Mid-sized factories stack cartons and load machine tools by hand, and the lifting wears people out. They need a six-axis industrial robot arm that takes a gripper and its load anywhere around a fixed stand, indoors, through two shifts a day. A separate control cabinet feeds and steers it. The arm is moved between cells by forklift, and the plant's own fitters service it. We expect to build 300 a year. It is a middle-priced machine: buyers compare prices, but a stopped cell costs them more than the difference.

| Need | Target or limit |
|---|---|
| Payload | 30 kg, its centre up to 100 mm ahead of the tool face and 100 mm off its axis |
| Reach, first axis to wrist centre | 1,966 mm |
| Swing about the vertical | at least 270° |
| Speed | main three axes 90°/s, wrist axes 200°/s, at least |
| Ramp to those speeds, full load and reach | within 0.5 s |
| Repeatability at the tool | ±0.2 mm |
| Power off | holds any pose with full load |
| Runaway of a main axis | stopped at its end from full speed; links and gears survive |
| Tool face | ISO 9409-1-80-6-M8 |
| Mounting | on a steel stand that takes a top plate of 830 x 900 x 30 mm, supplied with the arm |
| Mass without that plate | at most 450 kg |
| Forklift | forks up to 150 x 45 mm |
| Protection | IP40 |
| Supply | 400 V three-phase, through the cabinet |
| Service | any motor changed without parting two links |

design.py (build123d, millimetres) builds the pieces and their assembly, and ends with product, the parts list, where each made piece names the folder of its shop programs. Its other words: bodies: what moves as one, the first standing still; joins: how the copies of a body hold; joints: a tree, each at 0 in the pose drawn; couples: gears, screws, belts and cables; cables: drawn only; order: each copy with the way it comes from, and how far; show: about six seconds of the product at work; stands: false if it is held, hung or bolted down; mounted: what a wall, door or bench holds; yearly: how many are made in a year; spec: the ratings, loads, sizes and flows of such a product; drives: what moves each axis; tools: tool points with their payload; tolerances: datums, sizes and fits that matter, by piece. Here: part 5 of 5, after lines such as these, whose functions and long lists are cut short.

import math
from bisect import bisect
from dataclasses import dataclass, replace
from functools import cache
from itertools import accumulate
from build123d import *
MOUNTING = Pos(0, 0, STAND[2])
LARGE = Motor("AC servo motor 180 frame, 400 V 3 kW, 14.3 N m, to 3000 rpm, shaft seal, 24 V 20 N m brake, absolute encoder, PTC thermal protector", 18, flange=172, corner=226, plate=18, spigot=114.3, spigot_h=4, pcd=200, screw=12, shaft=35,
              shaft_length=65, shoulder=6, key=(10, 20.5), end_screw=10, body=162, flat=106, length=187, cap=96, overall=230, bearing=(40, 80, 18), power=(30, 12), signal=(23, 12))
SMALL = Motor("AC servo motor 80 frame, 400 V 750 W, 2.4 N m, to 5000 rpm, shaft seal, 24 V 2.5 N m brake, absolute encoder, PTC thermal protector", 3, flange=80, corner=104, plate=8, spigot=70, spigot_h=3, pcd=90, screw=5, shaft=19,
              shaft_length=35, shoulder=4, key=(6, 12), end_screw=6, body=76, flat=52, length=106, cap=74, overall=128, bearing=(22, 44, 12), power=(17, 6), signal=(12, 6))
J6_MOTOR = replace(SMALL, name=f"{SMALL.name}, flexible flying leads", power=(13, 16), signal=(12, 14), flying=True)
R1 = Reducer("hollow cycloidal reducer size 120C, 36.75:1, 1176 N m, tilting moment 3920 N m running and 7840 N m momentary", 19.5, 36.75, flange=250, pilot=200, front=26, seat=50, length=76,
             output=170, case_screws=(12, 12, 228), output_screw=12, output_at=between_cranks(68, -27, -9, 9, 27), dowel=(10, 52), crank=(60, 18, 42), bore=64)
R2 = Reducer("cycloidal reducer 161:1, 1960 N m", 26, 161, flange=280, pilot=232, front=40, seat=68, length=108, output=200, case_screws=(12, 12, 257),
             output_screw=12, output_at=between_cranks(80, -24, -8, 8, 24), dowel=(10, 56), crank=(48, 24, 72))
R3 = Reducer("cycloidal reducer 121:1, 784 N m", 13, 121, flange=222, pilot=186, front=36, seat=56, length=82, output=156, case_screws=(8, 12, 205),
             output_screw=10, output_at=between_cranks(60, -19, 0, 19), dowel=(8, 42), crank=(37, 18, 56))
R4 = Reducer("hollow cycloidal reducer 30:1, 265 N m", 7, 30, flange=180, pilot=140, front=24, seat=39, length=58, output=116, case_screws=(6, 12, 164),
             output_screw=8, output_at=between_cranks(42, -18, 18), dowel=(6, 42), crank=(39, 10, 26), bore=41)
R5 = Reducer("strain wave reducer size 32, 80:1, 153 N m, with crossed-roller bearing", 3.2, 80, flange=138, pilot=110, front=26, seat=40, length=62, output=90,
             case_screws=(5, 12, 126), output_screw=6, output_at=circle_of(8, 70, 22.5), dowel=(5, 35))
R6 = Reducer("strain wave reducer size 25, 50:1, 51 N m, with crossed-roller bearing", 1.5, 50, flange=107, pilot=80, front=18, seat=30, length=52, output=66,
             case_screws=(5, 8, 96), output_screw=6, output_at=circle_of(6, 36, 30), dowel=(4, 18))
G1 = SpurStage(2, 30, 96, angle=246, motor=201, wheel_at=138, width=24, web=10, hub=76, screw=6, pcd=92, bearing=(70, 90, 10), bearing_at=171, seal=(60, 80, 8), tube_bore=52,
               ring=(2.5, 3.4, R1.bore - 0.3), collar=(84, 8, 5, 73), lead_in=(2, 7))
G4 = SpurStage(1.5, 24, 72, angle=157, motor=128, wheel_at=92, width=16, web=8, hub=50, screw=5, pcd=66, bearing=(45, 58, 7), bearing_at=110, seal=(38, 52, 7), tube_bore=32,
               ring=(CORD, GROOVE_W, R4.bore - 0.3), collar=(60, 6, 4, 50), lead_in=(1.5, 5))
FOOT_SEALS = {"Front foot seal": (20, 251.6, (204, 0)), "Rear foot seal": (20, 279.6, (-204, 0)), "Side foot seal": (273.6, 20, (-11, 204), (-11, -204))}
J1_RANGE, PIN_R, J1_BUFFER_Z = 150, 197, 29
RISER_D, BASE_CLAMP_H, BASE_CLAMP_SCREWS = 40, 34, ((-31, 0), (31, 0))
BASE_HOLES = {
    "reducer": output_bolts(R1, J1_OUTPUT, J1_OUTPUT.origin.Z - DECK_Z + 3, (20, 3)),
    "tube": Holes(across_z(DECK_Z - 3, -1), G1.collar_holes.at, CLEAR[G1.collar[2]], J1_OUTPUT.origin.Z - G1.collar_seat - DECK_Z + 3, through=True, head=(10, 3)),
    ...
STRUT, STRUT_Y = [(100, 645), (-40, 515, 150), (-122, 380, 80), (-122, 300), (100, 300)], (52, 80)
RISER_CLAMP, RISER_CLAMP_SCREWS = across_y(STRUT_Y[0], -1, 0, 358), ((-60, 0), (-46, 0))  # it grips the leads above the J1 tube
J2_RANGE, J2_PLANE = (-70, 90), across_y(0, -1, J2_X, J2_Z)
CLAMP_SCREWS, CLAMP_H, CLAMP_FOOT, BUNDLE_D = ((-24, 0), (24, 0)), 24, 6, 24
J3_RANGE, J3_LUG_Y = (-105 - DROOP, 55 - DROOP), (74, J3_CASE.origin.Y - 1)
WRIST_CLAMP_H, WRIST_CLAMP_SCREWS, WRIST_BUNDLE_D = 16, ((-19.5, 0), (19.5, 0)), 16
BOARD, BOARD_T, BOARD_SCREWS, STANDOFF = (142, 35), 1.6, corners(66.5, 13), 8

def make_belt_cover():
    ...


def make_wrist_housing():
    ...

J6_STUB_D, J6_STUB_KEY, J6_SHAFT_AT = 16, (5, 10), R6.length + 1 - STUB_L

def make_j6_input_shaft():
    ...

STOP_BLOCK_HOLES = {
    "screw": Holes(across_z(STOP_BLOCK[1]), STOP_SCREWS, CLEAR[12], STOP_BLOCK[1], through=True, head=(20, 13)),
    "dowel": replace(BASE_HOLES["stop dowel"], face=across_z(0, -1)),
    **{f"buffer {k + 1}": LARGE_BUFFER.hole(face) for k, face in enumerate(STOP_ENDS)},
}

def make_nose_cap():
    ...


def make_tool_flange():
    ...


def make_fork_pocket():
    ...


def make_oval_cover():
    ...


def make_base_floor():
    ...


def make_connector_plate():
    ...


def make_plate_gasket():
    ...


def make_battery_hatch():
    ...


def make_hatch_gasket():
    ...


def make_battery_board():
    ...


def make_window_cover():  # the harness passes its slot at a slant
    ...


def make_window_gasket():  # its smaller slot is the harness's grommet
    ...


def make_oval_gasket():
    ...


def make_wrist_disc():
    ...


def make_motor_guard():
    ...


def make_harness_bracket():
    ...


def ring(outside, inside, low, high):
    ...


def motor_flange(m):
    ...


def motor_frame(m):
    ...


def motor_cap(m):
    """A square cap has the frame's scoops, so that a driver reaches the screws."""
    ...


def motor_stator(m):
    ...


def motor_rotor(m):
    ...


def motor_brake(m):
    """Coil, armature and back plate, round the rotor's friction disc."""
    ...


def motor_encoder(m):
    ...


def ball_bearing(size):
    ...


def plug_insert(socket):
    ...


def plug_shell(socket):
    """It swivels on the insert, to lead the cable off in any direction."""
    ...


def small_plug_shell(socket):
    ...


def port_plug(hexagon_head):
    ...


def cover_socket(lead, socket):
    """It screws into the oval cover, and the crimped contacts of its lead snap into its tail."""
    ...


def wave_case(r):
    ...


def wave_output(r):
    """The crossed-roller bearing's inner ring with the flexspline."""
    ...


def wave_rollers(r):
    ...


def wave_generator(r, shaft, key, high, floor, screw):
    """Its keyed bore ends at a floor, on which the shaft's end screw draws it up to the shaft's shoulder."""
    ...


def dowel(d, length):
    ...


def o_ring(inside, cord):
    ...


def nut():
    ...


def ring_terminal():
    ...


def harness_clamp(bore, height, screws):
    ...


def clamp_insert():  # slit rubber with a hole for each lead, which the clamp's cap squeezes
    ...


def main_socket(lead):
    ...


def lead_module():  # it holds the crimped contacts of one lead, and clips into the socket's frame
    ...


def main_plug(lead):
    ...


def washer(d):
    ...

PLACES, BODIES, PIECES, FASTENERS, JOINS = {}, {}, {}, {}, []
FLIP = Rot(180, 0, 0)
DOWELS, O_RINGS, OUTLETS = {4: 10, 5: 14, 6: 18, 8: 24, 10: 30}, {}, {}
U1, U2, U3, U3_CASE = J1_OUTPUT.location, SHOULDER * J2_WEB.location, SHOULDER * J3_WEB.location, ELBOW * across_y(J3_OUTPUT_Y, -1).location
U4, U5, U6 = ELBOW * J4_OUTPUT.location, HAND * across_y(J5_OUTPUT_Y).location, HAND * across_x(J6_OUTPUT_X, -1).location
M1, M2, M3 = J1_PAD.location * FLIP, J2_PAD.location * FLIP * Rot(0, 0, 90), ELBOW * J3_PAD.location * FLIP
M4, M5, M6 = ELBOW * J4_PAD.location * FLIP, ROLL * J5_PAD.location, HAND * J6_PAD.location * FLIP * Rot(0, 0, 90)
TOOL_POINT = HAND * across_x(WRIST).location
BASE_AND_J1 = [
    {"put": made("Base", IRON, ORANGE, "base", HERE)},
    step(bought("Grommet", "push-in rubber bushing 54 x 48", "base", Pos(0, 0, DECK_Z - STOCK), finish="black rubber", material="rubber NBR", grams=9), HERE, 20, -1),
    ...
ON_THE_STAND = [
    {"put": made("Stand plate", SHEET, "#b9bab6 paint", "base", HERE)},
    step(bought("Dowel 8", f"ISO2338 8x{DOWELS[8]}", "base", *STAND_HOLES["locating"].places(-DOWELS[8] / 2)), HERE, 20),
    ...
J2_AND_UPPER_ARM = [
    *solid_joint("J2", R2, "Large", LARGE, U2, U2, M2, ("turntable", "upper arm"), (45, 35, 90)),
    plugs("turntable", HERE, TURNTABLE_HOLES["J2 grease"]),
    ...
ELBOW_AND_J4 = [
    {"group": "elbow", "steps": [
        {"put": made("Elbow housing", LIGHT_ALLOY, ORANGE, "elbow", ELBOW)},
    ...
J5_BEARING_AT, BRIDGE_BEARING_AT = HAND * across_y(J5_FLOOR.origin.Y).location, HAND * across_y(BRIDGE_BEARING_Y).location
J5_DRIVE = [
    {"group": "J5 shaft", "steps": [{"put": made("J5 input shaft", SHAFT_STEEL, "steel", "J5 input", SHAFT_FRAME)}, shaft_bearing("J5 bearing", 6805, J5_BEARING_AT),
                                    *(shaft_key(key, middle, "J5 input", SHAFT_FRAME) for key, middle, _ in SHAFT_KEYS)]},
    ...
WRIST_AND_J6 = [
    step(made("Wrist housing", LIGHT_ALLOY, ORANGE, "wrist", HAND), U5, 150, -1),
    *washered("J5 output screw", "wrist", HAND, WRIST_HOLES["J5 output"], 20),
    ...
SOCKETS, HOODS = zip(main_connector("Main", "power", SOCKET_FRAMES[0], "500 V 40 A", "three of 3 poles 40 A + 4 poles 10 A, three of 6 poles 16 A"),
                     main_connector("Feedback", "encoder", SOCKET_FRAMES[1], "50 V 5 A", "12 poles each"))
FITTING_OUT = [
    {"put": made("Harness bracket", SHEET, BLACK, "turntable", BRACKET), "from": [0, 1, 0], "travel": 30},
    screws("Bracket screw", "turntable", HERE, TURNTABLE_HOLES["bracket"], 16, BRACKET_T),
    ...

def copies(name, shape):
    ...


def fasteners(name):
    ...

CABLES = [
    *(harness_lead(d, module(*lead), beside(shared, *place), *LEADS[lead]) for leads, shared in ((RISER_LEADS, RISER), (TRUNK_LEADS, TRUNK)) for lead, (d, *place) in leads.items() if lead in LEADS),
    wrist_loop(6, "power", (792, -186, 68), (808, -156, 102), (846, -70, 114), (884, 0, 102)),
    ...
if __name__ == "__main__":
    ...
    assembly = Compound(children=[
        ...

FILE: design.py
        *copies("Belt cover", make_belt_cover()),  # Belt cover
        *fasteners("Belt cover screw"),  # Belt cover screw
        *copies("Wrist housing", make_wrist_housing()),  # Wrist housing
        *fasteners("J5 output screw"),  # J5 output screw
        *copies("Washer 6", washer(6)),  # Washer 6
        *copies("Wrist disc", make_wrist_disc()),  # Wrist disc
        *copies("J6 reducer case", wave_case(R6)),  # J6 reducer case
        *copies("J6 reducer rollers", wave_rollers(R6)),  # J6 reducer rollers
        *copies("J6 reducer flexspline", wave_output(R6)),  # J6 reducer flexspline
        *copies("J6 reducer wave generator", wave_generator(R6, J6_STUB_D, J6_STUB_KEY, R6.length + 1, J6_SHAFT_AT - 1, SMALL.end_screw)),  # J6 reducer wave generator
        *copies("J6 input shaft", make_j6_input_shaft()),  # J6 input shaft
        *copies("J6 case O ring", o_ring(*O_RINGS["J6 case O ring"])),  # J6 case O ring
        *copies("J6 output O ring", o_ring(*O_RINGS["J6 output O ring"])),  # J6 output O ring
        *copies("Dowel 4", dowel(4, DOWELS[4])),  # Dowel 4
        *copies("Nose cap", make_nose_cap()),  # Nose cap
        *fasteners("J6 case screw"),  # J6 case screw
        *copies("J6 motor flange", motor_flange(J6_MOTOR)),  # J6 motor flange
        *copies("J6 motor frame", motor_frame(J6_MOTOR)),  # J6 motor frame
        *copies("J6 motor cap", motor_cap(J6_MOTOR)),  # J6 motor cap
        *copies("J6 motor stator", motor_stator(J6_MOTOR)),  # J6 motor stator
        *copies("J6 motor brake", motor_brake(J6_MOTOR)),  # J6 motor brake
        *copies("J6 motor encoder", motor_encoder(J6_MOTOR)),  # J6 motor encoder
        *copies("J6 motor bearing", ball_bearing(J6_MOTOR.bearing)),  # J6 motor bearing
        *copies("J6 motor rotor", motor_rotor(J6_MOTOR)),  # J6 motor rotor
        *fasteners("J6 input screw"),  # J6 input screw
        *copies("Tool flange", make_tool_flange()),  # Tool flange
        *fasteners("J6 output screw"),  # J6 output screw
        *fasteners("Short screw"),  # Short screw
        *copies("Motor guard", make_motor_guard()),  # Motor guard
        *fasteners("Guard screw"),  # Guard screw
        *fasteners("Wrist plug"),  # Wrist plug
        *copies("Harness bracket", make_harness_bracket()),  # Harness bracket
        *fasteners("Bracket screw"),  # Bracket screw
        *copies("Window gasket", make_window_gasket()),  # Window gasket
        *copies("Window cover", make_window_cover()),  # Window cover
        *copies("Earth lug", ring_terminal()),  # Earth lug
        *fasteners("Arm earth screw"),  # Arm earth screw
        *copies("Harness clamp", harness_clamp(BUNDLE_D, CLAMP_H, CLAMP_SCREWS)),  # Harness clamp
        *fasteners("Shelf screw"),  # Shelf screw
        *fasteners("Clamp screw"),  # Clamp screw
        *copies("Plug insert", plug_insert(LARGE.power)),  # Plug insert
        *copies("Plug shell", plug_shell(LARGE.power)),  # Plug shell
        *copies("Encoder plug insert", plug_insert(LARGE.signal)),  # Encoder plug insert
        *copies("Encoder plug shell", plug_shell(LARGE.signal)),  # Encoder plug shell
        *copies("Small plug insert", plug_insert(SMALL.power)),  # Small plug insert
        *copies("Small plug shell", small_plug_shell(SMALL.power)),  # Small plug shell
        *copies("Small encoder plug insert", plug_insert(SMALL.signal)),  # Small encoder plug insert
        *copies("Small encoder plug shell", small_plug_shell(SMALL.signal)),  # Small encoder plug shell
        *copies("Oval gasket", make_oval_gasket()),  # Oval gasket
        *copies("Oval cover", make_oval_cover()),  # Oval cover
        *fasteners("Oval cover screw"),  # Oval cover screw
        *copies("Power cover socket", cover_socket("power", SMALL.power)),  # Power cover socket
        *copies("Encoder cover socket", cover_socket("encoder", SMALL.signal)),  # Encoder cover socket
        *copies("Air port plug", port_plug(hexagon_head=True)),  # Air port plug
        *copies("Signal port plug", port_plug(hexagon_head=False)),  # Signal port plug
        *copies("Wrist clamp", harness_clamp(WRIST_BUNDLE_D, WRIST_CLAMP_H, WRIST_CLAMP_SCREWS)),  # Wrist clamp
        *fasteners("Earth screw"),  # Earth screw
        *copies("Nut", nut()),  # Nut
        *copies("Plate gasket", make_plate_gasket()),  # Plate gasket
        *copies("Connector plate", make_connector_plate()),  # Connector plate
        *fasteners("Plate earth screw"),  # Plate earth screw
        *fasteners("Plate screw"),  # Plate screw
        *copies("Base clamp", harness_clamp(RISER_D, BASE_CLAMP_H, BASE_CLAMP_SCREWS)),  # Base clamp
        *copies("Base clamp insert", clamp_insert()),  # Base clamp insert
        *copies("Base floor", make_base_floor()),  # Base floor
        *fasteners("Floor screw"),  # Floor screw
        *copies("Riser clamp", harness_clamp(RISER_D, STRUT_Y[0], RISER_CLAMP_SCREWS)),  # Riser clamp
        *copies("Riser clamp insert", clamp_insert()),  # Riser clamp insert
        *copies("Main socket", main_socket("power")),  # Main socket
        *copies("Main module", lead_module()),  # Main module
        *copies("Feedback socket", main_socket("encoder")),  # Feedback socket
        *copies("Feedback module", lead_module()),  # Feedback module
        *fasteners("Socket screw"),  # Socket screw
        *copies("Main plug", main_plug("power")),  # Main plug
        *copies("Feedback plug", main_plug("encoder")),  # Feedback plug
        *fasteners("Hood screw"),  # Hood screw
        *copies("Hatch gasket", make_hatch_gasket()),  # Hatch gasket
        *copies("Battery hatch", make_battery_hatch()),  # Battery hatch
        *copies("Standoff", ring(4.2, 3, 0, STANDOFF)),  # Standoff
        *copies("Battery board", make_battery_board()),  # Battery board
        *fasteners("Board screw"),  # Board screw
        *copies("Fork pocket", make_fork_pocket()),  # Fork pocket
        *fasteners("Pocket screw"),  # Pocket screw
    ])


def hinge(name, on, moves, frame, span=None):
    joint = {"name": name, "type": "hinge", "on": on, "moves": moves, "at": list((MOUNTING * frame).position), "axis": [round(v, 6) for v in frame.z_axis.direction]}
    return joint | {"range": span} if span else joint


def unit_stage(follows, joint, ratio, *parts):
    return {"follows": follows, "drive": joint, "ratio": ratio, "between": [f"{joint} reducer {part}-1" for part in parts], "unit": True}


def spur_stage(joint, g):
    return {"follows": f"{joint} rotor", "drive": f"{joint} centre", "ratio": -g.wheel / g.pinion, "between": [f"{joint} pinion-1", f"{joint} wheel-1"]}


def close_pair(holes):
    return {"features": [{"at": list(at.position), "d": holes.d, "size": "H7", "position": 0.02} for at in holes.places(-holes.depth / 2)]}


def drive(joint, size, copy, rated, peak, speed):
    return {"joint": joint, "by": [f"{size} motor stator-{copy}", f"{size} motor rotor-{copy}"], "rated": rated, "peak": peak, "speed": speed, "brake": True}


product = {
    "name": "Six-axis handling robot, 30 kg",
    "yearly": 300,
    "pieces": PIECES,
    "bodies": BODIES,
    # Dowels (m6 in H7), lip seals (0.3 over their seats) and inner rings (on k5 seats) are drawn at nominal size
    # Screws in joints and on rotors are class 12.9 with thread locker
    "joins": [*JOINS, ["Grommet-1", "Base-1", "press"], *([f"Dowel 8-{k}", "Stand plate-1", "press"] for k in (1, 2)),
              *([f"Stop dowel-{k}", "Base-1", "press"] for k in (1, 2)),
              *([f"{name}-{k + 1}", "Stand plate-1", "glue"] for name in FOOT_SEALS for k in range(len(PLACES[name]))),
              ["J5 lip seal-1", "Forearm-1", "press"], ["J5 bearing inner ring-1", "J5 input shaft-1", "press"], ["Dowel 5-2", "Forearm-1", "press"], ["Diamond pin-1", "Forearm-1", "press"],
              *([f"Standoff-{k}", "Battery hatch-1", "press"] for k in range(1, 5)),
              ["J1 lip seal-1", "Turntable-1", "press"], ["J4 lip seal-1", "Elbow housing-1", "press"],
              *([f"{joint} bearing inner ring-1", f"{joint} reducer input-1", "press"] for joint in ("J1", "J4"))],
    # Both of the stop block's dowels take the blow, so neither stands in a slot: each pair of holes is reamed in one set-up, to close positions
    "tolerances": {"Base": close_pair(BASE_HOLES["stop dowel"]), "Stop block": close_pair(STOP_BLOCK_HOLES["dowel"])},
    # J2 runs from 70 back to 90 forward; J3 from 105 above the horizontal to 55 below it
    "joints": [
        hinge("J1", "base", "turntable", U1, [-J1_RANGE, J1_RANGE]),
        hinge("J2", "turntable", "upper arm", U2 * FLIP, list(J2_RANGE)),
        hinge("J3", "upper arm", "elbow", U3 * FLIP, list(J3_RANGE)),
        hinge("J4", "elbow", "forearm", U4 * FLIP, [-180, 180]),
        hinge("J5", "forearm", "wrist", U5, [-115, 115]),
        hinge("J6", "wrist", "flange", U6 * FLIP, [-360, 360]),
        hinge("J1 centre", "turntable", "J1 centre", U1 * Pos(0, 0, G1.bearing_at)),
        hinge("J1 rotor", "turntable", "J1 rotor", M1 * FLIP),
        hinge("J2 rotor", "turntable", "J2 rotor", M2),
        hinge("J3 rotor", "elbow", "J3 rotor", M3),
        hinge("J4 centre", "elbow", "J4 centre", U4 * Pos(0, 0, G4.bearing_at) * FLIP),
        hinge("J4 rotor", "elbow", "J4 rotor", M4),
        hinge("J5 input", "forearm", "J5 input", J5_BEARING_AT),
        hinge("J5 rotor", "forearm", "J5 rotor", M5),
        hinge("J6 rotor", "wrist", "J6 rotor", M6),
    ],
    "couples": [
        unit_stage("J1 centre", "J1", -R1.ratio, "input", "carrier"), spur_stage("J1", G1),
        unit_stage("J2 rotor", "J2", R2.ratio, "input", "carrier"),
        unit_stage("J3 rotor", "J3", -R3.ratio, "input", "carrier"),
        unit_stage("J4 centre", "J4", R4.ratio, "input", "carrier"), spur_stage("J4", G4),
        unit_stage("J5 input", "J5", -R5.ratio, "wave generator", "flexspline"),
        {"follows": "J5 rotor", "drive": "J5 input", "between": ["Pulley-2", "Pulley-1"], "belt": "Belt-1"},
        unit_stage("J6 rotor", "J6", -R6.ratio, "wave generator", "flexspline"),
    ],
    # Rated: the lesser of the reducer's rating and motor x ratio x efficiency (0.8 cycloidal, 0.75 with a spur stage, 0.7 strain wave)
    "drives": [drive("J1", "Large", 1, 1176, 2940, 102), drive("J2", "Large", 2, 1840, 3900, 103), drive("J3", "Medium", 1, 745, 1960, 123),
               drive("J4", "Small", 1, 160, 480, 245), drive("J5", "Small", 2, 130, 390, 270), drive("J6", "J6", 1, 51, 127, 337)],
    "tools": [{"on": "Tool flange-1", "at": list((MOUNTING * TOOL_POINT).position), "payload_kg": 30}],
    "order": ON_THE_STAND + J2_AND_UPPER_ARM + ELBOW_AND_J4 + J5_DRIVE + WRIST_AND_J6 + FITTING_OUT,
    "show": [{"move": {"J1": -75, "J2": 25, "J3": -20, "J5": 40}, "seconds": 1.3}, {"move": {"J2": -15, "J3": -45, "J4": 90, "J5": 70, "J6": 90}, "seconds": 1.1},
             {"move": {"J1": 80, "J4": 0, "J6": 270}, "seconds": 1.7}, {"move": {"J2": 35, "J3": -35, "J5": 45}, "seconds": 0.9},
             {"move": {"J1": 0, "J2": 0, "J3": 0, "J5": 0, "J6": 0}, "seconds": 1.3}],
    # Supply, from the cabinet, which holds the breakers, the six servo drivers, the brake relays and the two-channel stop circuit that cuts the drivers and drops the brakes:
    #   400 V three-phase from one driver each, through Main plug-1, the axis's own module of Main socket-1 and its power lead (three phases, earth and the brake's pair):
    #     J1 and J2 3 kW, 8 A, 24 A peak, 2.5 mm2, and J3 2 kW, 5.5 A, 16 A peak, 1.5 mm2, on 40 A contacts; J4, J5 and J6 750 W, 2 A, 6 A peak, 0.5 mm2, on 16 A contacts
    #   24 V, 4.3 A from the brake relays, in the same leads: J1 and J2 1 A, J3 0.8 A, J4, J5 and J6 0.5 A; the brakes hold without it
    #   5 V, 0.15 A to each encoder and its winding sensor from the driver's feedback input, through Feedback plug-1, the axis's own module of Feedback socket-1 and its encoder lead
    #   3.6 V, 0.3 mA from the battery board, each cell behind a fuse and a diode: six outlets, and a pair from each to one axis's feedback module and encoder lead; it keeps the turn counts
    #   Protective earth: a cable from the cabinet to the connector plate's stud, and a lead each from Main socket-1 to that stud, the base and the upper arm;
    #     the other links through their motors' flanges and power leads
    # The leads are threaded with their crimped contacts bare; these then snap into the modules, the plugs and the oval cover's two sockets, which take the J6 motor's own leads.
    "cables": CABLES,
    "stands": False,
    "mounted": ["Stand plate-1"],
    # The IP number holds for motors, plugs and sockets; the cable tubes are open to dust
    "spec": {"grams": 340000 + 175000, "volts": 400, "watts": 10250, "ip": 40,
             "mates": [["Tool flange-1", "PCD 80"]]},
}
